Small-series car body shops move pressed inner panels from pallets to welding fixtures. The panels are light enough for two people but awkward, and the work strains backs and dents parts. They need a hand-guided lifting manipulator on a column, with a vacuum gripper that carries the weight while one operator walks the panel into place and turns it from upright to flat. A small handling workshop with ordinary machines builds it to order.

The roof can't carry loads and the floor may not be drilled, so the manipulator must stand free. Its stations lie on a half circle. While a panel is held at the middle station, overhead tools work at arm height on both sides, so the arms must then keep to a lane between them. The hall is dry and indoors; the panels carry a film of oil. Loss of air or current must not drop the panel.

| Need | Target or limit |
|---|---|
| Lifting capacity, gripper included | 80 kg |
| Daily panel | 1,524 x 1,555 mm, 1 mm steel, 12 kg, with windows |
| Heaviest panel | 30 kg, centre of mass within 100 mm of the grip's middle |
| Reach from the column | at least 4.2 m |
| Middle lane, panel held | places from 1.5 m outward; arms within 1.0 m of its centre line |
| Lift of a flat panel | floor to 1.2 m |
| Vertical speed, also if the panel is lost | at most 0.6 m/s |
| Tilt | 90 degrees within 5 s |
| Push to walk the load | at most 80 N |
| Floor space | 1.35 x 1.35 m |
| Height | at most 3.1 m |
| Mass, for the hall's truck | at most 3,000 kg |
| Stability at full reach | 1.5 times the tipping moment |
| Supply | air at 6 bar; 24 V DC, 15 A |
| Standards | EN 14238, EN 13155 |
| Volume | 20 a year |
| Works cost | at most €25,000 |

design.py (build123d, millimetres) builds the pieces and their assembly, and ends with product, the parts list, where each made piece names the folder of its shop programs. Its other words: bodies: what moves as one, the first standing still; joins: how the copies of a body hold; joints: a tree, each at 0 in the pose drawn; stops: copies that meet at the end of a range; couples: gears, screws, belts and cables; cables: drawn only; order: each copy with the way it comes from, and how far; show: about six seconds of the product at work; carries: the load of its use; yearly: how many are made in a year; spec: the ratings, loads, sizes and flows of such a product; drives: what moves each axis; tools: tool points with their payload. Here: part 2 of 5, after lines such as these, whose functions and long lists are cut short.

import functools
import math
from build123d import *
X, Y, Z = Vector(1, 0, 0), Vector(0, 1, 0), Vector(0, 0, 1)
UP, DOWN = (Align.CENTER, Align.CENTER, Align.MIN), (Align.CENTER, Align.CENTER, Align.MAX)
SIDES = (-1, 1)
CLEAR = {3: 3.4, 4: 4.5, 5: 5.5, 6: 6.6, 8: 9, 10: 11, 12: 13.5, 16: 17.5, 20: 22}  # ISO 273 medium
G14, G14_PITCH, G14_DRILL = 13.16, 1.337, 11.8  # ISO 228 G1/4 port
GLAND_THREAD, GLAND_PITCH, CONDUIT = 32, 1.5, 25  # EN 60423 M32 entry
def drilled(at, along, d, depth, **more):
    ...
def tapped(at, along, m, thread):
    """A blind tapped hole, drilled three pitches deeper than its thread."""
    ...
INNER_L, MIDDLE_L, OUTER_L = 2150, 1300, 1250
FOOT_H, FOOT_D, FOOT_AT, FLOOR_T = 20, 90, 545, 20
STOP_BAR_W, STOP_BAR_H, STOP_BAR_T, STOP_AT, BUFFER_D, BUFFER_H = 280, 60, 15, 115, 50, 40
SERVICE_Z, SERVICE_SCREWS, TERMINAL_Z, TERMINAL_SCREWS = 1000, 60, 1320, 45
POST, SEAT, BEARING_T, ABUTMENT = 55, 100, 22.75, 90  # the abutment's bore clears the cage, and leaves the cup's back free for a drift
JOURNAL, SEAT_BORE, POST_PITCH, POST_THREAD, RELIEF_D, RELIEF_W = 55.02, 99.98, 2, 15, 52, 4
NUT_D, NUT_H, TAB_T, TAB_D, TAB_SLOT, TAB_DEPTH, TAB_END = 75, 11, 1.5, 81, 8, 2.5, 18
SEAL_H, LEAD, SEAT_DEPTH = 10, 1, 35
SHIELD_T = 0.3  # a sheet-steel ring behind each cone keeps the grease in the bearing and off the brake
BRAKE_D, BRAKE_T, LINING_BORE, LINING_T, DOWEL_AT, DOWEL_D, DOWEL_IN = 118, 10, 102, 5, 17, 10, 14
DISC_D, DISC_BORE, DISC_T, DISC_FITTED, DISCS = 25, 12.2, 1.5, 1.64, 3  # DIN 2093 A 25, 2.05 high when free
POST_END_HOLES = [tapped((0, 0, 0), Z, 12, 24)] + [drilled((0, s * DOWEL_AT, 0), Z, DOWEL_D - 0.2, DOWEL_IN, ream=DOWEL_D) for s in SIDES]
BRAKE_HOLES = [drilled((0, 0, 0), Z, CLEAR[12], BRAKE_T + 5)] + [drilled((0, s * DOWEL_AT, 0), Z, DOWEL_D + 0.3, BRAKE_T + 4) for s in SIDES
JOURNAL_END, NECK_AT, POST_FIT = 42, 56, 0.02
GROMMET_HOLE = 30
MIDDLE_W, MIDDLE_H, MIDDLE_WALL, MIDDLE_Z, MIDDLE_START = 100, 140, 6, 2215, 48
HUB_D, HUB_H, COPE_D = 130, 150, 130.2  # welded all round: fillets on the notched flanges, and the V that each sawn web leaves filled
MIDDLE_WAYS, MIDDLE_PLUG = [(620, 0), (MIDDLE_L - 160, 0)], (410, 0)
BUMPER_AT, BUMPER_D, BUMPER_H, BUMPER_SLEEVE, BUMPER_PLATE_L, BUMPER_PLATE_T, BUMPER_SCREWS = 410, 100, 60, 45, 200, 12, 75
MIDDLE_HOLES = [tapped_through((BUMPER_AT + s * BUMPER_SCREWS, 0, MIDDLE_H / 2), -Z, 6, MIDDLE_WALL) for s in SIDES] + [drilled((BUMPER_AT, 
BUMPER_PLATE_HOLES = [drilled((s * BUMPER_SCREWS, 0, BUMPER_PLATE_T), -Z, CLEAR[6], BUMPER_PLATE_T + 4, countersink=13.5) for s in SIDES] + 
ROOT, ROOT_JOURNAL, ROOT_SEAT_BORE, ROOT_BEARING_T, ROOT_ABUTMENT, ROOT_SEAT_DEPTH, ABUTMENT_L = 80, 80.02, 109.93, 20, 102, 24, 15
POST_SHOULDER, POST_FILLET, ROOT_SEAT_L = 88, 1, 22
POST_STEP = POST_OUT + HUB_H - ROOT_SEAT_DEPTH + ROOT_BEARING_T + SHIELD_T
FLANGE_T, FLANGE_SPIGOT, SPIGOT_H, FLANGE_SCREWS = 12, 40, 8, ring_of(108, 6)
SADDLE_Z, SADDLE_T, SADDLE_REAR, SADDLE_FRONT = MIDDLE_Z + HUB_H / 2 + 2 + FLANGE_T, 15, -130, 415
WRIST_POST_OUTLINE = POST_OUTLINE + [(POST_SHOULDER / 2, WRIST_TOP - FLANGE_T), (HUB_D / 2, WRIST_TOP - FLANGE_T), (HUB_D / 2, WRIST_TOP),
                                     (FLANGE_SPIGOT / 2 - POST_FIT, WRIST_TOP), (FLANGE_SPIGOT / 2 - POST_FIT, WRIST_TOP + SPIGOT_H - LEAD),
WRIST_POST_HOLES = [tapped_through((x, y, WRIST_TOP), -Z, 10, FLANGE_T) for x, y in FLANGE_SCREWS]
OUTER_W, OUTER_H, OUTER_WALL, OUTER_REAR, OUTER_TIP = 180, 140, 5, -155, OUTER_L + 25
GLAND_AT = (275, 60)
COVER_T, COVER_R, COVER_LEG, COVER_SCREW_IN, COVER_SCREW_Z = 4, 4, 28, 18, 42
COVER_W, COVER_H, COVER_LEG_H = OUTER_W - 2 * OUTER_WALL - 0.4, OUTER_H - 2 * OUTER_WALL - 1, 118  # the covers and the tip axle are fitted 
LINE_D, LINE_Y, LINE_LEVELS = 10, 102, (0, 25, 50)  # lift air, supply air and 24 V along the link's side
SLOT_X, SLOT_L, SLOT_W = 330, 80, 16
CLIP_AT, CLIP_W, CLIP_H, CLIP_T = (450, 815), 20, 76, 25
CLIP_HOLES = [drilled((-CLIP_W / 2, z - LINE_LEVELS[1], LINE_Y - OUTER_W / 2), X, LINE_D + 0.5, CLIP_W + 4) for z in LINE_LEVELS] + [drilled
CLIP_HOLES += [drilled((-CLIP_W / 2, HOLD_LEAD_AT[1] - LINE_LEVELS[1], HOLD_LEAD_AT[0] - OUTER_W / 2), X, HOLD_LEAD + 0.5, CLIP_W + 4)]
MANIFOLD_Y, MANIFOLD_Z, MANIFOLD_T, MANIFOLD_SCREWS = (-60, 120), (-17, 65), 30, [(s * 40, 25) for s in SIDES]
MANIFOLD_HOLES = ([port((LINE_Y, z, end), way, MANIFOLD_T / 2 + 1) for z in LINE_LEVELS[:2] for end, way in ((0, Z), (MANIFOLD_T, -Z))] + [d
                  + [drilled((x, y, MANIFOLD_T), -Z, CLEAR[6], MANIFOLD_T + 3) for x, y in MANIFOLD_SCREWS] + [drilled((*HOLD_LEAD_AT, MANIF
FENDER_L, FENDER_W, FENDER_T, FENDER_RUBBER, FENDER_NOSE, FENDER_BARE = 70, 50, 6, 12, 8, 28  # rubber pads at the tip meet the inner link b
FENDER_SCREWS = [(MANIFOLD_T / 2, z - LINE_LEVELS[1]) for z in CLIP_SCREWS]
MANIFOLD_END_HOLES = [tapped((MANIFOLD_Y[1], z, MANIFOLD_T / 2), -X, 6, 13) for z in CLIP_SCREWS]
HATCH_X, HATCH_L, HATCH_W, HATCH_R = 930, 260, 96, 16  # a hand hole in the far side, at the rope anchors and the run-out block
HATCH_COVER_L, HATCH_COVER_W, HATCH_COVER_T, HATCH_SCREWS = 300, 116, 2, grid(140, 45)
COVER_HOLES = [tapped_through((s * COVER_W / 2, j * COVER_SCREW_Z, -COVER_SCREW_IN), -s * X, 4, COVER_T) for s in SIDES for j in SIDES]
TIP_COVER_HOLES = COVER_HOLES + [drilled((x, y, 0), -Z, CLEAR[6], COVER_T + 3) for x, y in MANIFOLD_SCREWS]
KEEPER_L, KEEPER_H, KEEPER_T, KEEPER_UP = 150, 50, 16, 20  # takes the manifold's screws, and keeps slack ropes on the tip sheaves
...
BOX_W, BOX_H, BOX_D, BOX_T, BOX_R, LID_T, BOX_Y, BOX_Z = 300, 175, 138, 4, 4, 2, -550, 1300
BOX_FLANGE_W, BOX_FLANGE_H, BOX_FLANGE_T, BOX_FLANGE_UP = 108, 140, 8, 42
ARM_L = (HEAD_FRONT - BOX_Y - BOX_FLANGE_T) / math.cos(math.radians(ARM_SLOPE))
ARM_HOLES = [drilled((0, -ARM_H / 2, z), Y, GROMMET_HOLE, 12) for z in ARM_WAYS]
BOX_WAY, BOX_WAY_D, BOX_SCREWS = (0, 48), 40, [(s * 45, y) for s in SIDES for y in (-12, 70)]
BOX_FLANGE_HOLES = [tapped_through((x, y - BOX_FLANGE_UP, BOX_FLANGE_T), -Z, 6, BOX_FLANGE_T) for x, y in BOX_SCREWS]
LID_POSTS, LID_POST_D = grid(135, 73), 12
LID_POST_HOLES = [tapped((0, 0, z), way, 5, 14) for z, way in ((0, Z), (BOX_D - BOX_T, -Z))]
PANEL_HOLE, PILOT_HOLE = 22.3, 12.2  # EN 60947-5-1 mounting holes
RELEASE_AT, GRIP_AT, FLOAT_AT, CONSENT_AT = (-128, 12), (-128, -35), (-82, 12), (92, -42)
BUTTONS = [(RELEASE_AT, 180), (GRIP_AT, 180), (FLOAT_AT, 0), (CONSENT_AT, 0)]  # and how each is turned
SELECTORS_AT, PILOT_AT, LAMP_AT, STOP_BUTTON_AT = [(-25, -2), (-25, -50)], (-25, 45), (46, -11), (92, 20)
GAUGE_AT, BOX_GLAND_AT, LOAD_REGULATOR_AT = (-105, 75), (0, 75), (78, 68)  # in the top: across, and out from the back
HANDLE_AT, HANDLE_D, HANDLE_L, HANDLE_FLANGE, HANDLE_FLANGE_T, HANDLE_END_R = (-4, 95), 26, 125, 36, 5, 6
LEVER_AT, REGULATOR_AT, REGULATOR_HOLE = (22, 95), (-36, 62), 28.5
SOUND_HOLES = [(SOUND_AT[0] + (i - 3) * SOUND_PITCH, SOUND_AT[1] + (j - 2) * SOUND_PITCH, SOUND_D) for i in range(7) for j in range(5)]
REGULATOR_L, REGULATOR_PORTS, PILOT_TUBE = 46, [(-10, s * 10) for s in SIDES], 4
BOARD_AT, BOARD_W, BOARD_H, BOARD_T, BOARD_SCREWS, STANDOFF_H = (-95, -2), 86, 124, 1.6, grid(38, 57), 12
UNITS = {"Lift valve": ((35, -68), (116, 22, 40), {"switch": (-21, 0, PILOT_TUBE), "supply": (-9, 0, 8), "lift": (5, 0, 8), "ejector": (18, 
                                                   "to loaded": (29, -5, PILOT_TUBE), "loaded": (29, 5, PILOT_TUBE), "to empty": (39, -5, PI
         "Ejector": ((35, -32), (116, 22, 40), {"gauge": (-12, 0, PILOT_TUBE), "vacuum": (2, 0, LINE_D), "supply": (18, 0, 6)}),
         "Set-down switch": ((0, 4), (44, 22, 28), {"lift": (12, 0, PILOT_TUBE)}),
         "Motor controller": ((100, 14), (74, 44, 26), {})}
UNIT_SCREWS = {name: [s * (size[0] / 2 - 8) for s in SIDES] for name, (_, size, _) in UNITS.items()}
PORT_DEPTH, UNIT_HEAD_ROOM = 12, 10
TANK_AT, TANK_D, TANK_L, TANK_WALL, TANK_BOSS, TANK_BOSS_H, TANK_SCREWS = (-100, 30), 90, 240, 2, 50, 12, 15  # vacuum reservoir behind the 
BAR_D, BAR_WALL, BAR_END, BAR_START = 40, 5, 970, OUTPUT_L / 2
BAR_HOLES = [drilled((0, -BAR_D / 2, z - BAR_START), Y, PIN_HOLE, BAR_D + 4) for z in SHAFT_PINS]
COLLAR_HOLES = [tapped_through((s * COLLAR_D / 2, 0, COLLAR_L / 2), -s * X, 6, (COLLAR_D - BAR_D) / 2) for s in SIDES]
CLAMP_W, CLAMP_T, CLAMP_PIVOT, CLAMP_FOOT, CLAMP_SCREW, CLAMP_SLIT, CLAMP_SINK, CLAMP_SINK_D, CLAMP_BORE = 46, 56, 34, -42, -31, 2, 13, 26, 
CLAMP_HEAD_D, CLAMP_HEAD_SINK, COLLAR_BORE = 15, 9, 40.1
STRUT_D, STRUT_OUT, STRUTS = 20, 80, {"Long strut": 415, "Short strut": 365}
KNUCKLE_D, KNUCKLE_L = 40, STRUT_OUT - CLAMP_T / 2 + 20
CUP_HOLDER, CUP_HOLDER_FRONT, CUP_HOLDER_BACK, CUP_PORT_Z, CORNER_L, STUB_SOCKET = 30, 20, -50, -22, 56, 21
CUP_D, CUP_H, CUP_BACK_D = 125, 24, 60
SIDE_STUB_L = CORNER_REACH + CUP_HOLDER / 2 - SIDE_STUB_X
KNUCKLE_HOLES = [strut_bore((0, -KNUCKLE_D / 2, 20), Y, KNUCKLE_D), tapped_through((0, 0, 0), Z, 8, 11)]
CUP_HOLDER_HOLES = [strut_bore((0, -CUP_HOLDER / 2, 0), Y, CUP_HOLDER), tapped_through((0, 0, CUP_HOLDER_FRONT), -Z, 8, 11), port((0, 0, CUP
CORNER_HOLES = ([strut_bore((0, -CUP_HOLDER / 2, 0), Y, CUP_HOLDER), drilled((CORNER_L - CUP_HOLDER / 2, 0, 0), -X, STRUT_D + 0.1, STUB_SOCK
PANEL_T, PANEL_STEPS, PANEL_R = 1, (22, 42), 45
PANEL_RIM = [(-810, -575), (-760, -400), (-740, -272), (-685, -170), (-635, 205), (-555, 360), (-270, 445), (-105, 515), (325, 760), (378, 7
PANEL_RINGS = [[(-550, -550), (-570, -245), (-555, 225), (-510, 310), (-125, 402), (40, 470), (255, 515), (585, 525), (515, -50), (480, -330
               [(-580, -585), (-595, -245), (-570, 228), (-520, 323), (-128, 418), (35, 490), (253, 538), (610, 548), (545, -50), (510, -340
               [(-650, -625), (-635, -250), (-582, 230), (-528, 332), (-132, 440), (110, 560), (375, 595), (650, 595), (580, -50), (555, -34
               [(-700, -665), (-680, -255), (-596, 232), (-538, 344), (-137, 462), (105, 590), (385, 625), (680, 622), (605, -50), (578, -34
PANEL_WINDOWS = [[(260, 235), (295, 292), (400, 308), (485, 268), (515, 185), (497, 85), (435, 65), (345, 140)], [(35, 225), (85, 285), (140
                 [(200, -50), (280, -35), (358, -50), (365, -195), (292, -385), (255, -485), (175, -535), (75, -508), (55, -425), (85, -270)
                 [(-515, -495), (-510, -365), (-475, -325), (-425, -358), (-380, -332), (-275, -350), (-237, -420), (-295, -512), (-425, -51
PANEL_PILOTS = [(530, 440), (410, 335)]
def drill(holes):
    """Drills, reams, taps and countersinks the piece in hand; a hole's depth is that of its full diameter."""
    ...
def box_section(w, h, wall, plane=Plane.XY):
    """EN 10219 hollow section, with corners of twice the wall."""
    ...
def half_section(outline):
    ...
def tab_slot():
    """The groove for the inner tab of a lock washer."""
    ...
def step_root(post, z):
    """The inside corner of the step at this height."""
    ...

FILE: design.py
# ======== Middle link
def make_middle_beam():
    with BuildPart() as beam:
        extrude(box_section(MIDDLE_W, MIDDLE_H, MIDDLE_WALL, Plane.YZ.offset(MIDDLE_START)), MIDDLE_L - 2 * MIDDLE_START)
        with Locations((0, 0, 0), (MIDDLE_L, 0, 0)):
            Cylinder(COPE_D / 2, 2 * MIDDLE_H, mode=Mode.SUBTRACT)
        with Locations(*MIDDLE_WAYS, MIDDLE_PLUG):
            Cylinder(GROMMET_HOLE / 2, MIDDLE_H, align=DOWN, mode=Mode.SUBTRACT)
        drill(MIDDLE_HOLES)
    return beam.part


def make_pivot_hub():
    with BuildPart() as hub:
        Cylinder(HUB_D / 2, HUB_H, align=UP)
        Hole(ABUTMENT / 2)
        Cylinder(SEAT_BORE / 2, SEAT_DEPTH, align=UP, mode=Mode.SUBTRACT)
        with Locations((0, 0, HUB_H)):
            CounterBoreHole(ROOT_ABUTMENT / 2, ROOT_SEAT_BORE / 2, ROOT_SEAT_DEPTH, HUB_H - SEAT_DEPTH - ABUTMENT_L)
        ends = hub.edges().filter_by(GeomType.CIRCLE).group_by(Axis.Z)
        chamfer(ends[0] + ends[-1], LEAD)
    return hub.part


def make_bumper_plate():
    with BuildPart() as plate:
        with BuildSketch():
            RectangleRounded(BUMPER_PLATE_L, MIDDLE_W, 8)
        extrude(amount=BUMPER_PLATE_T)
        drill(BUMPER_PLATE_HOLES)
    return plate.part


def make_brake_cap():
    with BuildPart() as cap:
        Cylinder(BRAKE_D / 2, BRAKE_T, align=UP)
        drill(BRAKE_HOLES)
    return cap.part


def make_brake_lining():
    with BuildPart() as lining:
        Cylinder(BRAKE_D / 2, LINING_T, align=UP)
        Hole(LINING_BORE / 2)
    return lining.part


# ======== Outer link
def make_wrist_post():
    with BuildPart() as post:
        revolve(half_section(WRIST_POST_OUTLINE), Axis.Z)
        fillet(step_root(post, POST_STEP), POST_FILLET)
        extrude(tab_slot(), 2 * TAB_DEPTH, mode=Mode.SUBTRACT)
        drill(WRIST_POST_HOLES + POST_END_HOLES)
    return post.part


def saddle_outline():
    with BuildSketch() as outline:
        with Locations(((SADDLE_REAR + SADDLE_FRONT) / 2, 0)):
            RectangleRounded(SADDLE_FRONT - SADDLE_REAR, OUTER_W, 6)
    return outline.sketch


def make_saddle():
    with BuildPart() as saddle:
        extrude(saddle_outline(), SADDLE_T)
        Hole(FLANGE_SPIGOT / 2)
        with Locations(GLAND_AT):
            Hole(GLAND_THREAD / 2)
        drill(SADDLE_HOLES)
    return saddle.part


def make_outer_tube():
    with BuildPart() as tube:
        extrude(box_section(OUTER_W, OUTER_H, OUTER_WALL, Plane.YZ.offset(OUTER_REAR)), OUTER_TIP - OUTER_REAR)
        with BuildSketch(Plane.XZ.offset(-OUTER_W / 2)):
            with Locations(*[(SLOT_X, z) for z in LINE_LEVELS[1:]]):
                SlotOverall(SLOT_L, SLOT_W)
        extrude(amount=OUTER_WALL + 1, mode=Mode.SUBTRACT)
        with BuildSketch(Plane.XZ.offset(OUTER_W / 2)):
            with Locations((HATCH_X, 0)):
                RectangleRounded(HATCH_L, HATCH_W, HATCH_R)
        extrude(amount=-OUTER_WALL - 1, mode=Mode.SUBTRACT)
        drill(OUTER_HOLES)
    return tube.part


def make_hatch_cover():
    with BuildPart() as cover:
        with BuildSketch():
            RectangleRounded(HATCH_COVER_L, HATCH_COVER_W, 8)
            with Locations(*HATCH_SCREWS):
                Circle(CLEAR[5] / 2, mode=Mode.SUBTRACT)
        extrude(amount=HATCH_COVER_T)
    return cover.part


def cover_blank():
    """A channel that sits flush in the mouth of the outer link; its face lies on z = 0."""
    with BuildPart() as cover:
        with BuildSketch(Plane.XZ):
            with Locations((0, -COVER_LEG)):
                RectangleRounded(COVER_W, 2 * COVER_LEG, COVER_R + COVER_T)
                RectangleRounded(COVER_W - 2 * COVER_T, 2 * (COVER_LEG - COVER_T), COVER_R, mode=Mode.SUBTRACT)
                Rectangle(2 * COVER_W, 2 * COVER_LEG, align=(Align.CENTER, Align.MAX), mode=Mode.SUBTRACT)
        extrude(amount=COVER_LEG_H / 2, both=True)
        Box(COVER_W - 2 * (COVER_R + 2 * COVER_T), COVER_H, COVER_T, align=DOWN)
    return cover.part


def make_rear_cover():
    with BuildPart() as cover:
        add(cover_blank())
        drill(COVER_HOLES)
    return cover.part


def make_tip_cover():
    with BuildPart() as cover:
        add(cover_blank())
        drill(TIP_COVER_HOLES)
    return cover.part


def make_rope_keeper():
    with BuildPart() as keeper:
        Box(KEEPER_L, KEEPER_H, KEEPER_T, align=UP)
        drill(KEEPER_HOLES)
    return keeper.part


def make_tip_manifold():
    with BuildPart() as manifold:
        with BuildSketch():
            with Locations((sum(MANIFOLD_Y) / 2, sum(MANIFOLD_Z) / 2)):
                RectangleRounded(MANIFOLD_Y[1] - MANIFOLD_Y[0], MANIFOLD_Z[1] - MANIFOLD_Z[0], 6)
        extrude(amount=MANIFOLD_T)
        drill(MANIFOLD_HOLES + MANIFOLD_END_HOLES)
    return manifold.part


def make_line_clip():
    with BuildPart() as clip:
        Box(CLIP_W, CLIP_H, CLIP_T, align=UP)
        drill(CLIP_HOLES)
    return clip.part


def make_rope_guide():
    with BuildPart() as guide:
        Cylinder(GUIDE_FLANGE / 2, GUIDE_FLANGE_T, align=UP)
        Cylinder(GUIDE_D / 2, GUIDE_L, align=DOWN)
        Hole(GUIDE_BORE / 2)
        mouth = guide.edges().filter_by(GeomType.CIRCLE).group_by(Axis.Z)[0].sort_by(SortBy.RADIUS)
        chamfer(mouth[0], 2 * LEAD)
        chamfer(guide.edges().filter_by(GeomType.CIRCLE).group_by(Axis.Z)[0].sort_by(SortBy.RADIUS)[-1], LEAD / 2)
        with BuildSketch(Plane.XY.offset(-GUIDE_CLIP_AT)):
            Circle(GUIDE_D)
            Circle(CIRCLIP_D / 2, mode=Mode.SUBTRACT)
        extrude(amount=-CIRCLIP_W, mode=Mode.SUBTRACT)
    return guide.part


# ======== Balancer
def make_barrel():
    with BuildPart() as barrel:
        Cylinder(BARREL_D / 2, BARREL_L, align=UP)
        Hole(BORE / 2)
        chamfer(barrel.edges().filter_by(GeomType.CIRCLE).group_by(SortBy.RADIUS)[0], BARREL_LEAD)
    return barrel.part


def cap_outline():
    with BuildSketch() as outline:
        with Locations((0, CAP_DROP)):
            Rectangle(CAP_W, CAP_H)
        chamfer(outline.vertices(), CAP_CORNER)
    return outline.sketch


def make_rear_cap():
    with BuildPart() as cap:
        extrude(cap_outline(), REAR_CAP_T)
        Cylinder(SPIGOT_D / 2, REAR_CAP_T + REAR_SPIGOT, align=UP)
        chamfer(cap.edges().sort_by(Axis.Z)[-1], LEAD)
        drill(REAR_CAP_HOLES)
    return cap.part


def make_front_cap():
    with BuildPart() as cap:
        Cylinder(SPIGOT_D / 2, FRONT_SPIGOT, align=DOWN)
        chamfer(cap.edges().sort_by(Axis.Z)[0], LEAD)
        with BuildSketch(Plane.XY.offset(-CAP_GROOVE_AT)):
            Circle(BARREL_D / 2)
            Circle(CAP_GROOVE_D / 2, mode=Mode.SUBTRACT)
        extrude(amount=-CAP_GROOVE_W, mode=Mode.SUBTRACT)
        extrude(cap_outline(), FRONT_CAP_T)
        with Locations((0, 0, FRONT_CAP_T)):
            CounterBoreHole(ROD_WAY / 2, ROD_SEAL_D / 2, SEAL_ROOM)
            Cone(ROD_SEAL_D / 2 - LEAD, ROD_SEAL_D / 2 + LEAD, 2 * LEAD, align=DOWN, mode=Mode.SUBTRACT)
        drill(FRONT_CAP_HOLES)
    return cap.part


def make_rod_bush():
    with BuildPart() as bush:
        Cylinder(BUSH_FLANGE / 2, BUSH_FLANGE_T, align=UP)
        Cylinder(ROD_SEAL_D / 2 - POST_FIT, BUSH_L, align=DOWN)
        Hole(BUSH_BORE / 2)
        chamfer(bush.edges().filter_by(GeomType.CIRCLE).group_by(Axis.Z)[0], LEAD / 2)
        drill(BUSH_HOLES)
    return bush.part


def make_piston():
    with BuildPart() as piston:
        Cylinder(PISTON_D / 2, PISTON_L - BOSS_H, align=UP)
        chamfer(piston.edges().filter_by(GeomType.CIRCLE), LEAD)
        Cylinder(PISTON_BOSS / 2, PISTON_L, align=UP)  # centres the cushion
        for at, root, wide in ((BAND_AT, BAND_D, BAND_W), (PISTON_GROOVE_AT, PISTON_GROOVE_D, PISTON_GROOVE_W)):
            with BuildSketch(Plane.XY.offset(at)):
                Circle(BORE / 2)
                Circle(root / 2, mode=Mode.SUBTRACT)
            extrude(amount=wide, mode=Mode.SUBTRACT)
        with Locations((0, 0, PISTON_L)):
            CounterBoreHole(CLEAR[12] / 2, ROD_D / 2 + POST_FIT, ROD_SOCKET)
        Cylinder(PISTON_HEAD_D / 2, PISTON_HEAD_ROOM, align=UP, mode=Mode.SUBTRACT)
    return piston.part


def make_piston_rod():
    with BuildPart() as rod:
        Cylinder(ROD_D / 2, ROD_L, align=UP)
        chamfer(rod.edges().filter_by(GeomType.CIRCLE), LEAD)
        drill(ROD_HOLES)
    return rod.part


def make_crosshead():
    with BuildPart() as head:
        Box(CROSS_W, CROSS_H, CROSS_L, align=UP)
        Cylinder(ROD_D / 2 + POST_FIT, ROD_SOCKET, align=UP, mode=Mode.SUBTRACT)
        with Locations((0, 0, CROSS_WEB)):
            Cylinder(CROSS_HEAD_D / 2, CROSS_L, align=UP, mode=Mode.SUBTRACT)
        drill(CROSS_HOLES + GUARD_HOLES)
    return head.part


def make_skid():
    with BuildPart() as skid:
        Box(CROSS_W, SKID_L, SKID_H, align=UP)
        chamfer(skid.faces().sort_by(Axis.Z)[-1].edges(), 2 * LEAD)
        with Locations(*[(s * SKID_SCREWS, 0, SKID_H) for s in SIDES]):
            CounterBoreHole(CLEAR[6] / 2, SKID_HEAD_D / 2, SKID_SINK)
    return skid.part


def make_sheave():
    with BuildPart() as sheave:
        Cylinder(SHEAVE_D / 2, SHEAVE_W)
        with BuildSketch(Plane.XZ):
            with BuildLine():
                root = CenterArc(((SHEAVE_PITCH - ROPE) / 2 + GROOVE_R, 0), GROOVE_R, 90 + GROOVE_ANGLE / 2, 180 - GROOVE_ANGLE)
                Polyline(root @ 0, root @ 0 - (root % 0) * 2 * ROPE, root @ 1 + (root % 1) * 2 * ROPE, root @ 1)
            make_face()
        revolve(axis=Axis.Z, mode=Mode.SUBTRACT)
        with Locations((0, 0, SHEAVE_W / 2)):
            CounterBoreHole(SHEAVE_BORE / 2, SHEAVE_SEAT / 2, (SHEAVE_W + BALL_W) / 2)
        chamfer(sheave.edges().filter_by(GeomType.CIRCLE).group_by(Axis.Z)[-1], LEAD / 2)
    return sheave.part


def axle_blank(length):
    with BuildPart() as axle:
        Cylinder(AXLE / 2, length)
        chamfer(axle.edges().filter_by(GeomType.CIRCLE), LEAD)
        for s in SIDES:
            with BuildSketch(Plane.XY.offset(s * CLIP_Y)):
                Circle(AXLE)
                Circle(CIRCLIP_D / 2, mode=Mode.SUBTRACT)
            extrude(amount=s * CIRCLIP_W, mode=Mode.SUBTRACT)
    return axle.part


def make_block_axle():
    return axle_blank(BLOCK_AXLE_L)


def make_tip_axle():
    with BuildPart() as axle:
        add(axle_blank(TIP_AXLE_L))
        drill(TIP_AXLE_HOLES)
    return axle.part


def make_sheave_spacer():
    with BuildPart() as spacer:
        Cylinder(SPACER_D / 2, SPACER_L)
        Hole(SPACER_BORE / 2)
    return spacer.part


def make_axle_sleeve():
    with BuildPart() as sleeve:
        Cylinder(SPACER_D / 2, CROSS_W)
        Hole(SLEEVE_BORE / 2)
    return sleeve.part


# ======== Yoke and swivel
def make_yoke():
    with BuildPart() as yoke:
        with BuildSketch():
            with Locations(((YOKE_REAR + YOKE_FRONT) / 2, 0)):
                RectangleRounded(YOKE_FRONT - YOKE_REAR, YOKE_W, 12)
        extrude(amount=YOKE_T)
        drill(YOKE_HOLES)
    return yoke.part


def make_conduit_holder():
    with BuildPart() as holder:
        with Locations((0, HOLDER_H / 2 - HOLDER_AXIS)):
            Box(HOLDER_W, HOLDER_H, HOLDER_T, align=UP)
        Hole(GLAND_THREAD / 2)
        drill(HOLDER_HOLES)
    return holder.part


def make_swivel_pin():
    with BuildPart() as pin:
        Cylinder(PIN_HEAD / 2, PIN_HEAD_T, align=UP)
        chamfer(pin.edges().sort_by(Axis.Z)[0], LEAD)
        Cylinder(PIN_D / 2, PIN_STEP, align=UP)
        chamfer(pin.edges().sort_by(Axis.Z)[-1], LEAD / 2)
        Cylinder(PIN_THREAD / 2, PIN_STEP + PIN_THREAD_L, align=UP)
        chamfer(pin.edges().sort_by(Axis.Z)[-1], 1.5)
        with BuildSketch(Plane.XY.offset(PIN_L)):
            Circle(PIN_TAIL_D / 2)
            Rectangle(PIN_FLATS, PIN_THREAD, mode=Mode.INTERSECT)
        extrude(amount=-PIN_TAIL_L)
        drill(PIN_HOLES)
    return pin.part


def make_swivel_housing():
    with BuildPart() as housing:
        Cylinder(HOUSING_D / 2, HOUSING_H, align=UP)
        chamfer(housing.edges().sort_by(Axis.Z)[-1], HOUSING_BEVEL)
        Cylinder(HOUSING_SPIGOT / 2 - POST_FIT, HOUSING_SPIGOT_H, align=DOWN)
        chamfer(housing.edges().sort_by(Axis.Z)[0], LEAD / 2)
        Hole(SWIVEL_BUSH_D / 2)
        with Locations((0, 0, THRUST_SEAT)):
            Cylinder(THRUST_D / 2, HOUSING_H, align=DOWN, mode=Mode.SUBTRACT)
            with Locations((0, 0, -THRUST_STEP)):
                Cylinder(HOUSING_POCKET / 2, HOUSING_H, align=DOWN, mode=Mode.SUBTRACT)
        drill(HOUSING_HOLES)
    return housing.part


# ======== Gripper head
def make_head_block():
    with BuildPart() as block:
        with Locations((0, (HEAD_FRONT + HEAD_BACK) / 2)):
            Box(CHEEK_GAP, HEAD_BACK - HEAD_FRONT, HEAD_BLOCK_T, align=UP)
        with Locations((0, 0, HEAD_BLOCK_T)):
            Hole(HOUSING_SPIGOT / 2, HOUSING_SPIGOT_H + 1)
        drill(HEAD_BLOCK_HOLES)
    return block.part


def cheek_outline():
    """The side plate of the gripper, about the bar's axis."""
    with BuildSketch() as outline:
        with Locations((-BAR_Y, -BAR_Z)):
            Polygon(*CHEEK_OUTLINE[::-1], align=None)
        fillet(outline.vertices(), CHEEK_R * 0.75)
        Circle(REDUCER_BOSS / 2 + 0.2, mode=Mode.SUBTRACT)
        for m, spots in ((8, CHEEK_SCREWS + ARM_SCREWS), (6, BRIDGE_SCREWS)):
            with Locations(*[(y - BAR_Y, z - BAR_Z) for y, z in spots]):
                Circle(CLEAR[m] / 2, mode=Mode.SUBTRACT)
    return outline.sketch


def make_cheek():
    with BuildPart() as cheek:
        extrude(cheek_outline(), CHEEK_T)
        drill(CHEEK_HOLES)
    return cheek.part


def make_head_plate():
    with BuildPart() as plate:
        Box(CHEEK_GAP, HEAD_PLATE_H, HEAD_PLATE_T, align=UP)
        drill(HEAD_PLATE_HOLES)
    return plate.part

def make_handle_arm():
    with BuildPart() as arm:
        extrude(box_section(ARM_W, ARM_H, ARM_WALL, Plane.XY.offset(-20)), ARM_L + 40)
        for z, keep in ((0, Keep.TOP), (ARM_L, Keep.BOTTOM)):
            split(bisect_by=Plane(Pos(0, 0, z) * Rot(-ARM_SLOPE, 0, 0)), keep=keep)
        drill(ARM_HOLES)
    return arm.part


def make_box_flange():
    with BuildPart() as flange:
        with BuildSketch():
            RectangleRounded(BOX_FLANGE_W, BOX_FLANGE_H, 8)
            with Locations((BOX_WAY[0], BOX_WAY[1] - BOX_FLANGE_UP)):
                Circle(BOX_WAY_D / 2, mode=Mode.SUBTRACT)
            with Locations(Pos(UNITS["Set-down switch"][0]) * Pos(0, -BOX_FLANGE_UP)):
                with Locations(*[(x, 0) for x in UNIT_SCREWS["Set-down switch"]]):
                    Circle(UNIT_HEAD_ROOM / 2, mode=Mode.SUBTRACT)
        extrude(amount=BOX_FLANGE_T)
        drill(BOX_FLANGE_HOLES)
    return flange.part


def make_distributor():
    with BuildPart() as block:
        Box(CHEEK_GAP, DISTRIBUTOR_L, DISTRIBUTOR_H, align=UP)
        drill(DISTRIBUTOR_HOLES)
    return block.part


BOX_BACK_HOLES = [drilled((x, y, 0), Z, CLEAR[m], BOX_T + 3) for m, spots in ((6, BOX_SCREWS + [(TANK_AT[0] + s * TANK_SCREWS, TANK_AT[1]) for s in SIDES]), (5, LID_POSTS), (4, [(x + dx, y) for name, ((x, y), _, _) in UNITS.items() for dx in UNIT_SCREWS[name]]),
                                                                              (3, [(BOARD_AT[0] + x, BOARD_AT[1] + y) for x, y in BOARD_SCREWS])) for x, y in spots]
BOX_TOP_HOLES = [(*GAUGE_AT, 13.5), (*BOX_GLAND_AT, GLAND_THREAD + 0.3), (*LOAD_REGULATOR_AT, REGULATOR_HOLE)]
BOX_SIDE_HOLES = {-1: SOUND_HOLES + [(*HANDLE_AT, CLEAR[10])], 1: [(*HANDLE_AT, CLEAR[10]), (*LEVER_AT, PILOT_HOLE), (*REGULATOR_AT, REGULATOR_HOLE)]}
BOX_BEND = BOX_R + BOX_T
BOX_SIDE_H = BOX_H - 2 * BOX_T - 1.2


def make_control_box():
    with BuildPart() as box:
        for plane, wide, long in ((Plane.XZ, BOX_W, BOX_H), (Plane.YZ, BOX_H, BOX_W)):  # the back with its four bends
            with BuildSketch(plane):
                with Locations((0, BOX_D / 2)):
                    RectangleRounded(wide, BOX_D, BOX_BEND)
                    RectangleRounded(wide - 2 * BOX_T, BOX_D - 2 * BOX_T, BOX_R, mode=Mode.SUBTRACT)
                Rectangle(2 * wide, 2 * BOX_BEND, mode=Mode.INTERSECT)
            extrude(amount=long / 2 - BOX_BEND, both=True)
        with Locations(*[(0, s * (BOX_H - BOX_T) / 2, BOX_BEND) for s in SIDES]):
            Box(BOX_W, BOX_T, BOX_D - BOX_BEND, align=UP)
        with Locations(*[(s * (BOX_W - BOX_T) / 2, 0, BOX_BEND) for s in SIDES]):
            Box(BOX_T, BOX_SIDE_H, BOX_D - BOX_BEND, align=UP)
        drill(BOX_BACK_HOLES + [drilled((*BOX_WAY, 0), Z, BOX_WAY_D, BOX_T)])
        drill([drilled((x, BOX_H / 2, z), -Y, d, BOX_T) for x, z, d in BOX_TOP_HOLES])
        drill([drilled((s * BOX_W / 2, y, z), -s * X, d, BOX_T) for s in SIDES for y, z, d in BOX_SIDE_HOLES[s]])
    return box.part


def make_box_lid():
    with BuildPart() as lid:
        with BuildSketch():
            RectangleRounded(BOX_W, BOX_H, 2)
            for d, spots in ((PANEL_HOLE, [RELEASE_AT, GRIP_AT, FLOAT_AT, CONSENT_AT, LAMP_AT, STOP_BUTTON_AT, *SELECTORS_AT]), (PILOT_HOLE, [PILOT_AT]), (CLEAR[5], LID_POSTS)):
                with Locations(*spots):
                    Circle(d / 2, mode=Mode.SUBTRACT)
            with Locations(*[Pos(at) * Rot(0, 0, turn) * Pos(0, PANEL_HOLE / 2) for at, turn in BUTTONS + [(at, 0) for at in SELECTORS_AT]]):  # the notch that keeps each from turning
                Rectangle(3.2, 3.6, mode=Mode.SUBTRACT)
        extrude(amount=LID_T)
    return lid.part


def make_lid_post():
    with BuildPart() as post:
        Cylinder(LID_POST_D / 2, BOX_D - BOX_T, align=UP)
        drill(LID_POST_HOLES)
    return post.part


HANDLE_HOLES = [tapped((0, 0, 0), Z, 10, 26)]


def make_handle():
    with BuildPart() as handle:
        Cylinder(HANDLE_D / 2, HANDLE_L, align=UP)
        fillet(handle.edges().sort_by(Axis.Z)[-1], HANDLE_END_R)
        Cylinder(HANDLE_FLANGE / 2, HANDLE_FLANGE_T, align=UP)
        drill(HANDLE_HOLES)
    return handle.part


def make_relay_board():
    with BuildPart() as board:
        with BuildSketch():
            Rectangle(BOARD_W, BOARD_H)
            with Locations(*BOARD_SCREWS):
                Circle(1.6, mode=Mode.SUBTRACT)
        extrude(amount=BOARD_T)
    return board.part


# ======== Bar, struts and cups
def make_tilt_shaft():
    with BuildPart() as shaft:
        Cylinder(SHAFT_END_D / 2, SHAFT_L)
        chamfer(shaft.edges().filter_by(GeomType.CIRCLE), LEAD)
        Cylinder(SHAFT_D / 2 - POST_FIT / 2, OUTPUT_L - 2)
        with BuildSketch(Plane.YZ.offset(SHAFT_D / 2 - KEY_DEPTH)):
            SlotOverall(KEY_L, KEY_W, rotation=90)
        extrude(amount=KEY_H, mode=Mode.SUBTRACT)
        drill(SHAFT_HOLES)
    return shaft.part


def make_bar_half():
    with BuildPart() as bar:
        Cylinder(BAR_D / 2, BAR_END - BAR_START, align=UP)
        Hole(BAR_D / 2 - BAR_WALL)
        drill(BAR_HOLES)
    return bar.part


def make_limit_collar():
    with BuildPart() as collar:
        Cylinder(COLLAR_D / 2, COLLAR_L, align=UP)
        Hole(COLLAR_BORE / 2)
        chamfer(collar.edges().filter_by(GeomType.CIRCLE).group_by(Axis.Z)[-1], LEAD / 2)
        drill(COLLAR_HOLES)
    return collar.part


def clamp_outline():
    with BuildSketch() as outline:
        with Locations((0, CLAMP_PIVOT)):
            Circle(CLAMP_W / 2)
            Rectangle(CLAMP_W, CLAMP_PIVOT - CLAMP_FOOT, align=(Align.CENTER, Align.MAX))
        fillet(outline.vertices().group_by(Axis.Y)[0], 8)
    return outline.sketch


def make_bar_clamp():
    with BuildPart() as clamp:
        extrude(clamp_outline(), CLAMP_T / 2, both=True)
        Cylinder(CLAMP_BORE / 2, 2 * CLAMP_W, rotation=(0, 90, 0), mode=Mode.SUBTRACT)
        Box(2 * CLAMP_W, -2 * CLAMP_FOOT, CLAMP_SLIT, align=(Align.CENTER, Align.MAX, Align.CENTER), mode=Mode.SUBTRACT)
        with Locations((0, CLAMP_PIVOT, CLAMP_T / 2)):
            CounterBoreHole(CLEAR[12] / 2, CLAMP_SINK_D / 2, CLAMP_SINK)
        with Locations((0, CLAMP_SCREW, CLAMP_T / 2)):
            CounterBoreHole(CLEAR[8] / 2, CLAMP_HEAD_D / 2, CLAMP_HEAD_SINK, CLAMP_T / 2)
            Hole(4)  # M8 in the far jaw
    return clamp.part


KNUCKLE_THREAD = tapped((0, 0, KNUCKLE_L), -Z, 12, 28)


def make_knuckle():
    with BuildPart() as knuckle:
        Cylinder(KNUCKLE_D / 2, KNUCKLE_L, align=UP)
        chamfer(knuckle.edges().filter_by(GeomType.CIRCLE), LEAD)
        drill(KNUCKLE_HOLES + [KNUCKLE_THREAD])
    return knuckle.part


def strut_blank(length):
    with BuildPart() as strut:
        Cylinder(STRUT_D / 2, length, align=UP)
    return strut.part


def make_long_strut():
    return strut_blank(STRUTS["Long strut"])


def make_short_strut():
    return strut_blank(STRUTS["Short strut"])


def make_side_stub():
    return strut_blank(SIDE_STUB_L)


def make_cup_holder():
    with BuildPart() as holder:
        with BuildSketch(Plane.XY.offset(CUP_HOLDER_BACK)):
            Rectangle(CUP_HOLDER, CUP_HOLDER)
        extrude(amount=CUP_HOLDER_FRONT - CUP_HOLDER_BACK)
        drill(CUP_HOLDER_HOLES)
    return holder.part


def make_corner_block():
    with BuildPart() as block:
        with BuildSketch(Plane.YZ.offset(-CUP_HOLDER / 2)):
            Rectangle(CUP_HOLDER, 2 * CUP_HOLDER_FRONT)
        extrude(amount=CORNER_L)
        drill(CORNER_HOLES)
    return block.part


def panel_ring(points, z):
    with BuildSketch(Plane.XY.offset(z)) as ring:
        Polygon(*points[::-1], align=None)
        fillet(ring.vertices(), PANEL_R)
    return ring.sketch


def make_panel():
    """The workpiece: its raised middle lies on z = 0, and steps down twice to the rim."""
    middle, rim = (-step for step in PANEL_STEPS)
    with BuildPart() as panel:
        with BuildSketch(Plane.XY.offset(rim)) as flange:
            Polygon(*PANEL_RIM[::-1], align=None)
            fillet(flange.vertices(), 20)
        extrude(amount=-PANEL_T)
        for drop, mode in ((0, Mode.ADD), (PANEL_T, Mode.SUBTRACT)):
            loft([panel_ring(PANEL_RINGS[3], rim - drop), panel_ring(PANEL_RINGS[2], middle - drop)], ruled=True, mode=mode)
            loft([panel_ring(PANEL_RINGS[1], middle - drop), panel_ring(PANEL_RINGS[0], -drop)], ruled=True, mode=mode)
        with BuildSketch():
            for window in PANEL_WINDOWS:
                with BuildLine():
                    Spline(*window, periodic=True)
                make_face()
            with Locations(*PANEL_PILOTS):
                Circle(9)
        extrude(amount=3 * PANEL_T, both=True, mode=Mode.SUBTRACT)
    return panel.part


# ======== Standard parts
HEX_AF, HEX_HEAD, NUT_HEIGHT = {8: 13, 10: 16, 12: 18, 16: 24, 20: 30}, {10: 6.4, 12: 7.5, 20: 12.5}, {8: 6.8, 10: 8.4, 16: 14.8}
CAP_HEAD = {3: 5.5, 4: 7, 5: 8.5, 6: 10, 8: 13, 10: 16, 12: 18, 16: 24}
BUTTON_HEAD = {3: 5.7, 4: 7.6, 5: 9.5, 6: 10.5, 8: 14, 10: 17.5}


def hexagon(across, z=0):
    with BuildSketch(Plane.XY.offset(z)) as outline:
        RegularPolygon(across / 2, 6, major_radius=False)
    return outline.sketch


def shank(d, length):
    with BuildPart() as rod:
        Cylinder(d / 2, length, align=DOWN)
        chamfer(rod.edges().sort_by(Axis.Z)[0], min(0.6, 0.12 * d))
    return rod.part


@functools.cache
def make_cap_screw(d, length):
    with BuildPart() as screw:
        Cylinder(CAP_HEAD[d] / 2, d, align=UP)
        chamfer(screw.edges().sort_by(Axis.Z)[-1], d / 10)
        extrude(hexagon(0.8 * d, d), -0.55 * d, mode=Mode.SUBTRACT)
        add(shank(d, length))
    return screw.part


@functools.cache
def make_button_screw(d, length):
    r = BUTTON_HEAD[d] / 2
    with BuildPart() as screw:
        with BuildSketch(Plane.XZ):
            with BuildLine():
                Polyline((0.45 * r, 0.55 * d), (0, 0.55 * d), (0, 0), (r, 0), (r, 0.08 * d))
                RadiusArc((r, 0.08 * d), (0.45 * r, 0.55 * d), -1.2 * r)
            make_face()
        revolve(axis=Axis.Z)
        extrude(hexagon(0.6 * d, 0.55 * d), -0.35 * d, mode=Mode.SUBTRACT)
        add(shank(d, length))
    return screw.part


@functools.cache
def make_countersunk_screw(d, length):
    with BuildPart() as screw:
        add(shank(d, length))
        Cone(d / 2, 1.12 * d, 0.62 * d, align=DOWN)
        extrude(hexagon(0.6 * d), -0.44 * d, mode=Mode.SUBTRACT)
    return screw.part


@functools.cache
def make_hexagon_bolt(d, length):
    with BuildPart() as bolt:
        extrude(hexagon(HEX_AF[d]), HEX_HEAD[d])
        add(shank(d, length))
    return bolt.part


@functools.cache
def make_set_screw(d, length):
    with BuildPart() as screw:
        add(shank(d, length))
        extrude(hexagon(d / 2), -0.39 * d, mode=Mode.SUBTRACT)
    return screw.part


@functools.cache
def make_nut(d, nylon=False):
    with BuildPart() as nut:
        extrude(hexagon(HEX_AF[d]), NUT_HEIGHT[d])
        if nylon:
            with Locations((0, 0, NUT_HEIGHT[d])):
                Cone(0.47 * HEX_AF[d], 0.4 * HEX_AF[d], 0.3 * d, align=UP)
        Hole(d / 2)
    return nut.part


@functools.cache
def make_ring(bore, outside, height):
    """Washers, bearing rings and bands."""
    with BuildPart() as ring:
        Cylinder(outside / 2, height, align=UP)
        Hole(bore / 2)
    return ring.part


@functools.cache
def make_o_ring(bore, cord):
    with BuildPart() as ring:
        Torus((bore + cord) / 2, cord / 2)
    return ring.part


@functools.cache
def make_dowel(d, length):
    with BuildPart() as dowel:
        Cylinder(d / 2, length, align=UP)
        chamfer(dowel.edges().filter_by(GeomType.CIRCLE), d / 10)
    return dowel.part


def make_disc_spring(fitted=DISC_FITTED):
    """As fitted, about its middle; the outer edge bears below, the inner edge above."""
    a, b, h, land = DISC_BORE / 2, DISC_D / 2, fitted / 2, 0.5
    with BuildPart() as disc:
        revolve(half_section([(b - land, -h), (b, -h), (b, DISC_T - h), (a + land, h), (a, h), (a, h - DISC_T)]), Axis.Z)
    return disc.part


def make_guide_band():
    with BuildPart() as band:
        Cylinder(BORE / 2 - 0.03, BAND_W - 0.3, align=UP)
        Hole(BAND_D / 2)
        Box(BORE, 2, 2 * BAND_W, align=(Align.MIN, Align.CENTER, Align.CENTER), mode=Mode.SUBTRACT)
    return band.part


def make_circlip():
    with BuildPart() as clip:
        with BuildSketch():
            Circle(10.3)
            with Locations((0, 10)):
                RectangleRounded(9, 4.6, 1.5)
            Circle(CIRCLIP_D / 2, mode=Mode.SUBTRACT)
            Rectangle(1.6, 14, align=(Align.CENTER, Align.MIN), mode=Mode.SUBTRACT)
        extrude(amount=1)
    return clip.part


def make_lock_nut():
    with BuildPart() as nut:
        Cylinder(NUT_D / 2, NUT_H, align=UP)
        chamfer(nut.edges().sort_by(Axis.Z)[0], 2)
        Hole(POST / 2)
        with PolarLocations(NUT_D / 2, 4):
            Box(6, 7, 3 * NUT_H, mode=Mode.SUBTRACT)
    return nut.part


def make_tab_washer():
    with BuildPart() as washer:
        with BuildSketch():
            Circle(NUT_D / 2 - 4)
            with PolarLocations(TAB_D / 2 - 4, 17):
                Rectangle(8, 7)
            Circle(POST / 2 + 0.1, mode=Mode.SUBTRACT)
            with Locations((POST / 2 - TAB_DEPTH + 0.3, 0)):
                Rectangle(4, TAB_SLOT - 0.2, align=(Align.MIN, Align.CENTER))
        extrude(amount=TAB_T)
    return washer.part


def make_lip_seal(bore, outside, height, squeeze=0.35):
    """A shaft seal or rod seal, open toward z = 0."""
    a, b = bore / 2, outside / 2
    lip = min(1.2, (b - a) / 3)
    with BuildPart() as seal:
        revolve(half_section([(a - squeeze, 0), (a + lip, 0), (a + lip, 0.6 * height), (b - lip, 0.6 * height), (b - lip, 0), (b, 0), (b, height), (a + 0.1, height)]), Axis.Z)
    return seal.part


def make_levelling_foot():
    with BuildPart() as foot:
        Cone(FOOT_D / 2, FOOT_D / 2 - 6, FOOT_H - 8, align=UP)
        extrude(hexagon(30), FOOT_H)
        Cylinder(10, FOOT_H + 45, align=UP)
        extrude(hexagon(10, FOOT_H + 45), -10, mode=Mode.SUBTRACT)
    return foot.part


def make_shoulder_buffer():
    with BuildPart() as buffer:
        Cylinder(BUFFER_D / 2, BUFFER_H, align=UP)
        fillet(buffer.edges().sort_by(Axis.Z)[-1], 4)
        add(shank(10, 28))
    return buffer.part


def make_elbow_bumper():
    with BuildPart() as bumper:
        Cylinder(BUMPER_D / 2, BUMPER_H, align=UP)
        fillet(bumper.edges().sort_by(Axis.Z)[-1], 8)
        with Locations((0, 0, BUMPER_H)):
            CounterBoreHole(6.25, 13, BUMPER_H - BUMPER_SLEEVE)
    return bumper.part


def make_grommet(hole, wall):
    with BuildPart() as grommet:
        Cylinder(hole / 2, wall, align=UP)
        with Locations((0, 0, -1), (0, 0, wall + 1)):
            Cylinder(hole / 2 + 2, 2)
        Hole(hole / 2 - 2)
    return grommet.part


def make_blind_grommet():
    with BuildPart() as grommet:
        Cylinder(GROMMET_HOLE / 2 + 5, 12, align=DOWN)
        fillet(grommet.edges().sort_by(Axis.Z)[0], 5)
        add(make_grommet(GROMMET_HOLE, MIDDLE_WALL))
    return grommet.part


def make_slot_grommet():
    with BuildPart() as grommet:
        for z, height, wider in ((-1.5, 1.5, 4), (0, OUTER_WALL, 0), (OUTER_WALL, 1.5, 4)):
            with BuildSketch(Plane.XY.offset(z)):
                SlotOverall(SLOT_L + wider, SLOT_W + wider)
                SlotOverall(SLOT_L - 3, SLOT_W - 3, mode=Mode.SUBTRACT)
            extrude(amount=height)
    return grommet.part


def make_fender_plate():
    with BuildPart() as plate:
        Box(FENDER_L, FENDER_W, FENDER_T, align=(Align.MIN, Align.CENTER, Align.MIN))
        with Locations(*FENDER_SCREWS):
            Hole(CLEAR[6] / 2)
    return plate.part


def make_fender_rubber():
    """Vulcanised on the face and round the nose of its plate."""
    with BuildPart() as rubber:
        with Locations((FENDER_BARE, 0, 0)):
            Box(FENDER_L + FENDER_NOSE - FENDER_BARE, FENDER_W, FENDER_T + FENDER_RUBBER, align=(Align.MIN, Align.CENTER, Align.MIN))
        fillet(rubber.edges().filter_by(Axis.Y).group_by(Axis.Z)[-1], FENDER_NOSE)
        Box(FENDER_L, FENDER_W, FENDER_T, align=(Align.MIN, Align.CENTER, Align.MIN), mode=Mode.SUBTRACT)
    return rubber.part


def make_tube_plug():
    with BuildPart() as plug:
        Cylinder(BAR_D / 2, 3, align=UP)
        fillet(plug.edges().sort_by(Axis.Z)[-1], 2)
        Cylinder(BAR_D / 2 - BAR_WALL - 1.2, 14, align=DOWN)
        with Locations(*[(0, 0, -3 * k) for k in range(1, 5)]):
            Cylinder(BAR_D / 2 - BAR_WALL + 0.04, 1)  # ribs as fitted: they are 1 wider before they go in
        Cylinder(BAR_D / 2 - BAR_WALL - 3, 14, align=DOWN, mode=Mode.SUBTRACT)
    return plug.part


def make_gland():
    with BuildPart() as gland:
        Cylinder(17, 34, align=UP)
        fillet(gland.edges().sort_by(Axis.Z)[-1], 4)
        extrude(hexagon(36), 8)
        extrude(hexagon(36, 13), 13)
        Cylinder(GLAND_THREAD / 2, 10, align=DOWN)
        Hole(CONDUIT / 2 + 0.5)
    return gland.part


def make_panel_nut(thread, across, height):
    with BuildPart() as nut:
        extrude(hexagon(across), height)
        Hole(thread / 2)
    return nut.part


def make_fitting():
    with BuildPart() as fitting:
        extrude(hexagon(17), 5.5)
        Cylinder(8.4, 21, align=UP)
        Cylinder(7, 24, align=UP)
        Cylinder(G14 / 2, 7, align=DOWN)
        with Locations((0, 0, 24)):
            CounterBoreHole(3.75, LINE_D / 2, 21)
    return fitting.part


def make_elbow_fitting(tube, height=16.5):
    with BuildPart() as elbow:
        extrude(hexagon(16), 5.5)
        Cylinder(7.5, height, align=UP)
        Cylinder(G14 / 2, 7, align=DOWN)
        with Locations(Plane.YZ.offset(-8) * Pos(0, height)):
            Cylinder(tube / 2 + 4, 32, align=UP)
            Cylinder(tube / 2 + 2, 35, align=UP)
            with Locations((0, 0, 4)):
                Cylinder(tube / 2, 32, align=UP, mode=Mode.SUBTRACT)
        with Locations((0, 0, height)):
            Cylinder(3, height + 8, align=DOWN, mode=Mode.SUBTRACT)
    return elbow.part


def make_holding_valve():
    """A banjo on a hollow bolt, with its poppet and coil behind it."""
    with BuildPart() as valve:
        add(make_elbow_fitting(LINE_D, PORT_H))
        extrude(hexagon(13, PORT_H + 6), 7)
        with Locations((-7.8, 0, PORT_H)):
            Box(36, 20, 20, align=(Align.MAX, Align.CENTER, Align.CENTER))
    return valve.part


def make_gauge_socket():
    with BuildPart() as socket:
        extrude(hexagon(17), 13)
        Cylinder(6, 28, align=UP)
        Cylinder(G14 / 2, 12, align=UP, mode=Mode.SUBTRACT)
        Hole(2)
    return socket.part


def make_rope_eye():
    """A flat eye with a hinged sleeve, whose cone is screwed tight on the rope after reeving."""
    with BuildPart() as eye:
        Cylinder(11, ANCHOR_T, align=UP)
        Box(ANCHOR_PIN, 14, ANCHOR_T, align=(Align.MAX, Align.CENTER, Align.MIN))
        with Locations((-ANCHOR_PIN, 0, ANCHOR_AXIS)):
            Cylinder(6.5, 16, rotation=(90, 0, 0))
        with Locations(Plane.YZ.offset(-ANCHOR_L) * Pos(0, ANCHOR_AXIS)):
            Cone(4, 5.5, ANCHOR_L - ANCHOR_PIN, align=UP)
            Cylinder(ROPE / 2, 28, align=UP, mode=Mode.SUBTRACT)
        Hole(5.2)
    return eye.part


def make_rope_stud():
    """A forked stud in which the rope's swaged eye swings on a pin."""
    with BuildPart() as stud:
        extrude(hexagon(17), 8)
        Cylinder(STUD_D / 2, STUD_L, align=UP)
        add(shank(8, STUD_THREAD))
        with Locations((0, 0, STUD_L)):
            Cylinder(8, STUD_D + 2, rotation=(90, 0, 0))
            Cylinder(3, STUD_D + 8, rotation=(90, 0, 0))
            Cylinder(3.75, SWAGE_L, align=UP)
            with Locations((0, 0, SWAGE_L)):
                Hole(ROPE / 2, SWAGE_L - 8)
    return stud.part


def make_swivel_bush():
    with BuildPart() as bush:
        Cylinder(15, 1.5, align=UP)
        Cylinder(SWIVEL_BUSH_D / 2, SWIVEL_BUSH_L - 1.5, align=DOWN)
        Hole(PIN_D / 2 + 0.04)
    return bush.part


def make_key():
    with BuildPart() as key:
        with BuildSketch():
            SlotOverall(KEY_L, KEY_W)
        extrude(amount=KEY_H)
    return key.part


def make_reducer_case():
    """About the output's axis (x); the worm lies above it along y."""
    with BuildPart() as case:
        with BuildSketch(Plane.YZ):
            with Locations((-8, 14)):
                RectangleRounded(2 * REDUCER_R + 4, 2 * REDUCER_R + 18, 50)
        extrude(amount=CHEEK_GAP / 2, both=True)
        Cylinder(REDUCER_BOSS / 2, CHEEK_GAP + 12, rotation=(0, 90, 0))
        with Locations(Plane.XZ * Pos(0, WORM_OFFSET)):
            with Locations((0, 0, -50)):
                Cylinder(30, 150, align=UP)
            with Locations((0, 0, 100)):
                Cylinder(44, 14, align=UP)
            with Locations((0, 0, -40)):
                Cylinder(15.5, 160, align=UP, mode=Mode.SUBTRACT)
        Cylinder(49, 30, rotation=(0, 90, 0), mode=Mode.SUBTRACT)
        Cylinder(OUTPUT_D / 2 + 0.05, 2 * OUTPUT_L, rotation=(0, 90, 0), mode=Mode.SUBTRACT)
        drill([drilled((s * CHEEK_GAP / 2, y, z), -s * X, 8, 16) for s in SIDES for y, z in REDUCER_SCREWS])
    return case.part


def make_reducer_output():
    with BuildPart() as output:
        Cylinder(OUTPUT_D / 2, OUTPUT_L)
        Cylinder(47.5, 29.8)
        Hole(SHAFT_D / 2)
        Box(SHAFT_D / 2 + KEY_H - KEY_DEPTH + 0.3, KEY_W + 0.04, OUTPUT_L, align=(Align.MIN, Align.CENTER, Align.CENTER), mode=Mode.SUBTRACT)
    return output.part


def make_reducer_worm():
    """Along z, from the far end of the worm toward the motor."""
    with BuildPart() as worm:
        with Locations((0, 0, -39.9)):
            Cylinder(15.4, 10, align=UP)
            Cylinder(15, 150, align=UP)
        with Locations((0, 0, 80)):
            Cylinder(15.4, 30, align=UP)
            Cylinder(7, 40, align=UP, mode=Mode.SUBTRACT)
    return worm.part


def make_motor_case():
    """Along z as the worm: planetary stage, square motor and terminal box."""
    with BuildPart() as case:
        with Locations((0, 0, 114)):
            Cylinder(44, 12, align=UP)
            Cylinder(40, -MOTOR_FRONT - 114, align=UP)
        with BuildSketch(Plane.XY.offset(-MOTOR_FRONT)):
            RectangleRounded(MOTOR, MOTOR, 8)
        extrude(amount=MOTOR_FRONT - MOTOR_REAR)
        with Locations((0, MOTOR / 2 + 18, 460)):
            Box(MOTOR, 52, 160)
        with BuildSketch(Plane.XY.offset(MOTOR_SEAM)):  # seam of the end shield
            Rectangle(MOTOR + 2, MOTOR + 2)
            RectangleRounded(MOTOR - 2, MOTOR - 2, 7, mode=Mode.SUBTRACT)
        extrude(amount=1.5, mode=Mode.SUBTRACT)
        with Locations((0, 0, -MOTOR_REAR)):
            with GridLocations(12, 1, 7, 1):  # cooling slots in the end shield
                Box(5, MOTOR - 30, 6, mode=Mode.SUBTRACT)
        with Locations((0, 0, 114)):
            Cylinder(7.05, 190, align=UP, mode=Mode.SUBTRACT)
        with Locations((0, 0, 300)):
            Cylinder(32.5, 200, align=UP, mode=Mode.SUBTRACT)
        drill([drilled((0, MOTOR / 2 + 44, 440), -Y, 8, 20)] + [drilled((s * MOTOR / 2, *MOTOR_SCREW_AT), -s * X, 6, 12) for s in SIDES])
    return case.part


def make_motor_rotor():
    with BuildPart() as rotor:
        with Locations((0, 0, 80)):
            Cylinder(7, 230, align=UP)
        with Locations((0, 0, 300.1)):
            Cylinder(32, 199.8, align=UP)
    return rotor.part


def make_rating_plate():
    with BuildPart() as plate:
        with BuildSketch():
            RectangleRounded(110, 58, 3)
        extrude(amount=0.8)
    return plate.part


def make_limit_sensor():
    with BuildPart() as sensor:
        with Locations((SENSOR_R, 0, 0)):
            Box(SENSOR_L, SENSOR_W, SENSOR_T, align=(Align.MIN, Align.CENTER, Align.MIN))
        with Locations(*[(SENSOR_SCREW_R, s * SENSOR_SCREWS, SENSOR_T) for s in SIDES]):
            Hole(CLEAR[3] / 2)
    return sensor.part


def make_cup_back():
    with BuildPart() as back:
        with Locations((0, 0, -5)):
            Cylinder(CUP_BACK_D / 2, 4, align=DOWN)
        chamfer(back.edges().sort_by(Axis.Z)[-1], 2)
        extrude(hexagon(24), -5)
        add(Rot(180, 0, 0) * shank(G14, 9.5))
        Hole(3)
    return back.part


def make_cup():
    with BuildPart() as cup:
        with BuildSketch(Plane.XZ):
            with BuildLine():
                Polyline((CUP_BACK_D / 2 + 6, -9), (5, -9), (5, -CUP_H + 4), (CUP_D / 2 - 20, -CUP_H + 4), (CUP_D / 2 - 10, -CUP_H), (CUP_D / 2, -CUP_H), (CUP_D / 2, -CUP_H + 1.5))
                RadiusArc((CUP_D / 2, -CUP_H + 1.5), (CUP_BACK_D / 2 + 6, -9), -45)
            make_face()
        revolve(axis=Axis.Z)
    return cup.part


def make_unit(name):
    """A unit on the back of the box, with its ports and leads on top and tapped holes below."""
    _, size, ports = UNITS[name]
    with BuildPart() as unit:
        Box(*size, align=UP)
        for x, y, tube in ports.values():
            with Locations((x, y, size[2])):
                Cylinder(tube / 2 + 2, 4, align=UP)
                Cylinder(tube / 2, 2 * PORT_DEPTH, mode=Mode.SUBTRACT)
        with Locations(*[(x, 0, 0) for x in UNIT_SCREWS[name]]):
            Cylinder(2, 12, align=UP, mode=Mode.SUBTRACT)
    return unit.part


def make_reservoir():
    with BuildPart() as tank:
        with Locations((0, 0, TANK_BOSS_H)):
            Cylinder(TANK_D / 2, TANK_L - TANK_BOSS_H, align=UP)
        fillet(tank.edges().filter_by(GeomType.CIRCLE), 6)
        with Locations((0, 0, TANK_BOSS_H + 5)):
            Cylinder(TANK_D / 2 - TANK_WALL, TANK_L - TANK_BOSS_H - 13, align=UP, mode=Mode.SUBTRACT)
        Cylinder(TANK_BOSS / 2, TANK_BOSS_H, align=UP)
        drill([drilled((s * TANK_SCREWS, 0, 0), Z, 6, TANK_BOSS_H) for s in SIDES] + [drilled((0, 0, TANK_L), -Z, G14, 10)])
    return tank.part


def make_regulator():
    with BuildPart() as regulator:
        with Locations((0, 0, -BOX_T)):
            Box(40, 40, REGULATOR_L, align=DOWN)
            Cylinder(14, 12, align=UP)
        Cylinder(12.5, 32, align=UP)
        chamfer(regulator.edges().sort_by(Axis.Z)[-1], 2)
        drill([drilled((x, y, -BOX_T - REGULATOR_L), Z, PILOT_TUBE, PORT_DEPTH) for x, y in REGULATOR_PORTS])
    return regulator.part


def make_lever_switch():
    with BuildPart() as switch:
        Cylinder(7.5, 14, align=UP)
        Cylinder(6, 26, align=DOWN)
        with Locations((0, -3, 8)):
            Box(12, 4, 95, align=UP)
    return switch.part


def make_standoff():
    with BuildPart() as standoff:
        extrude(hexagon(5.5), STANDOFF_H)
        Hole(1.5)
    return standoff.part


def make_service_unit():
    """Shut-off valve, filter and regulator on a wall bracket; z stands out from the column."""
    with BuildPart() as unit:
        Box(2 * SERVICE_SCREWS + 20, 40, 3, align=UP)
        Box(96, 50, 62, align=UP)
        with Locations(Plane.XZ * Pos(-20, 35)):
            Cylinder(22, 140, align=UP)  # filter bowl
            Cylinder(18, 75, align=DOWN)  # regulator knob
        with Locations((26, 0, 62)):
            Cylinder(15, 18, align=UP)  # shut-off knob
        with Locations(*[(s * SERVICE_SCREWS, 0, 3) for s in SIDES]):
            Hole(CLEAR[6] / 2)
        drill([drilled((s * 48, 0, 35), -s * X, LINE_D, 18) for s in SIDES])
    return unit.part


def make_terminal_box():
    with BuildPart() as box:
        Box(2 * TERMINAL_SCREWS + 20, 30, 4, align=UP)
        with BuildSketch():
            RectangleRounded(72, 130, 6)
        extrude(amount=70)
        with Locations((0, 0, 35)):
            Box(66, 124, 62, mode=Mode.SUBTRACT)
        with Locations(*[(s * TERMINAL_SCREWS, 0, 4) for s in SIDES]):
            Hole(CLEAR[6] / 2)
        with Locations((0, 0, 70)):
            Hole(GLAND_THREAD / 2, 6)
        drill([drilled((x, -65, 35), Y, 12, 4) for x in (-16, 16)])
    return box.part


# ======== Units from the catalogue
# Taper roller bearings: bore, outside, width in all, of the cone and of the cup, their corner radii, the rollers' diameter, number and lean
TAPER_30211 = (POST, SEAT, BEARING_T, 21, 18, 2, 1.5, 10.6, 20, 13.15)
TAPER_32916 = (ROOT, 110, ROOT_BEARING_T, 20, 16, 1.2, 1, 7, 34, 12.3)


def roller_cone(size):
    """The rollers' own taper, the height at which their axes meet, and how far it is from there to a roller's middle."""
    bore, outside, width, cone_w, *_, roller, _, lean = size
    reach = (bore + outside) / 4 / math.sin(math.radians(lean))
    return math.atan(roller / 2 / reach), width - 0.53 * cone_w - reach * math.cos(math.radians(lean)), reach


def make_bearing_cup(size):
    _, outside, _, _, cup_w, _, corner, _, _, lean = size
    half, apex, _ = roller_cone(size)
    slope = math.tan(math.radians(lean) + half)
    with BuildPart() as ring:
        Cylinder(outside / 2, cup_w, align=UP)
        fillet(ring.edges().filter_by(GeomType.CIRCLE).sort_by(Axis.Z)[0], corner)
        Cone(0.04 - apex * slope, 0.04 + (cup_w - apex) * slope, cup_w, align=UP, mode=Mode.SUBTRACT)
    return ring.part


def make_bearing_cone(size):
    bore, outside, width, cone_w, _, corner, _, roller, count, lean = size
    half, apex, reach = roller_cone(size)
    slope, long = math.tan(math.radians(lean) - half), 0.68 * cone_w
    low, high = width - 0.87 * cone_w, width - 0.19 * cone_w  # the raceway lies between two ribs
    r_low, r_high = (low - apex) * slope + 0.05, (high - apex) * slope + 0.05
    cage, flare = (bore + outside) / 4 + 0.2 * roller, 0.41 * cone_w * math.tan(math.radians(lean))
    with BuildPart() as ring:
        with Locations((0, 0, (low + high) / 2)):
            Cone(cage - flare, cage + flare, 0.82 * cone_w)
            Cone(cage - flare - 0.12 * roller, cage + flare - 0.12 * roller, 0.82 * cone_w, mode=Mode.SUBTRACT)
        with Locations(*[Rot(0, 0, 360 * k / count) * Pos(0, 0, apex) * Rot(0, lean, 0) * Pos(0, 0, reach) for k in range(count)]):
            Cone((reach - long / 2) * math.tan(half), (reach + long / 2) * math.tan(half), long)
        revolve(half_section([(bore / 2, width - cone_w), (r_low + 0.12 * roller, width - cone_w), (r_low + 0.12 * roller, low), (r_low, low), (r_high, high),
                              (r_high + 0.35 * roller, high), (r_high + 0.35 * roller, width), (bore / 2, width)]), Axis.Z)
        fillet(ring.edges().filter_by(GeomType.CIRCLE).group_by(Axis.Z)[-1].sort_by(SortBy.RADIUS)[0], corner)
    return ring.part


def make_grease_ring(size, hole):
    """It is clamped on the back of the cone, and its rim runs on the face of the cup."""
    _, outside, width, _, cup_w, *_ = size
    rim, t = outside / 2 - 1.5, SHIELD_T
    with BuildPart() as ring:
        revolve(half_section([(hole / 2, width), (rim - 2, width), (rim, width - 2), (rim, cup_w + 0.05), (rim + t, cup_w + 0.05), (rim + t, width - 2 + t / 2), (rim - 2 + t / 2, width + t), (hole / 2, width + t)]), Axis.Z)
    return ring.part


THRUST_BALL_BEARING_BORE = 20  # bore of the shaft washer
THRUST_BALL_BEARING_OD = 35  # outside diameter of the housing washer
THRUST_BALL_BEARING_H = 10  # height
THRUST_BALL_BEARING_HB = 21  # bore of the housing washer, clear of the shaft
THRUST_BALL_BEARING_R = 0.3  # smallest corner radius of the washers
THRUST_BALL_BEARING_BALL = 5.556  # ball diameter
THRUST_BALL_BEARING_N = 13  # balls
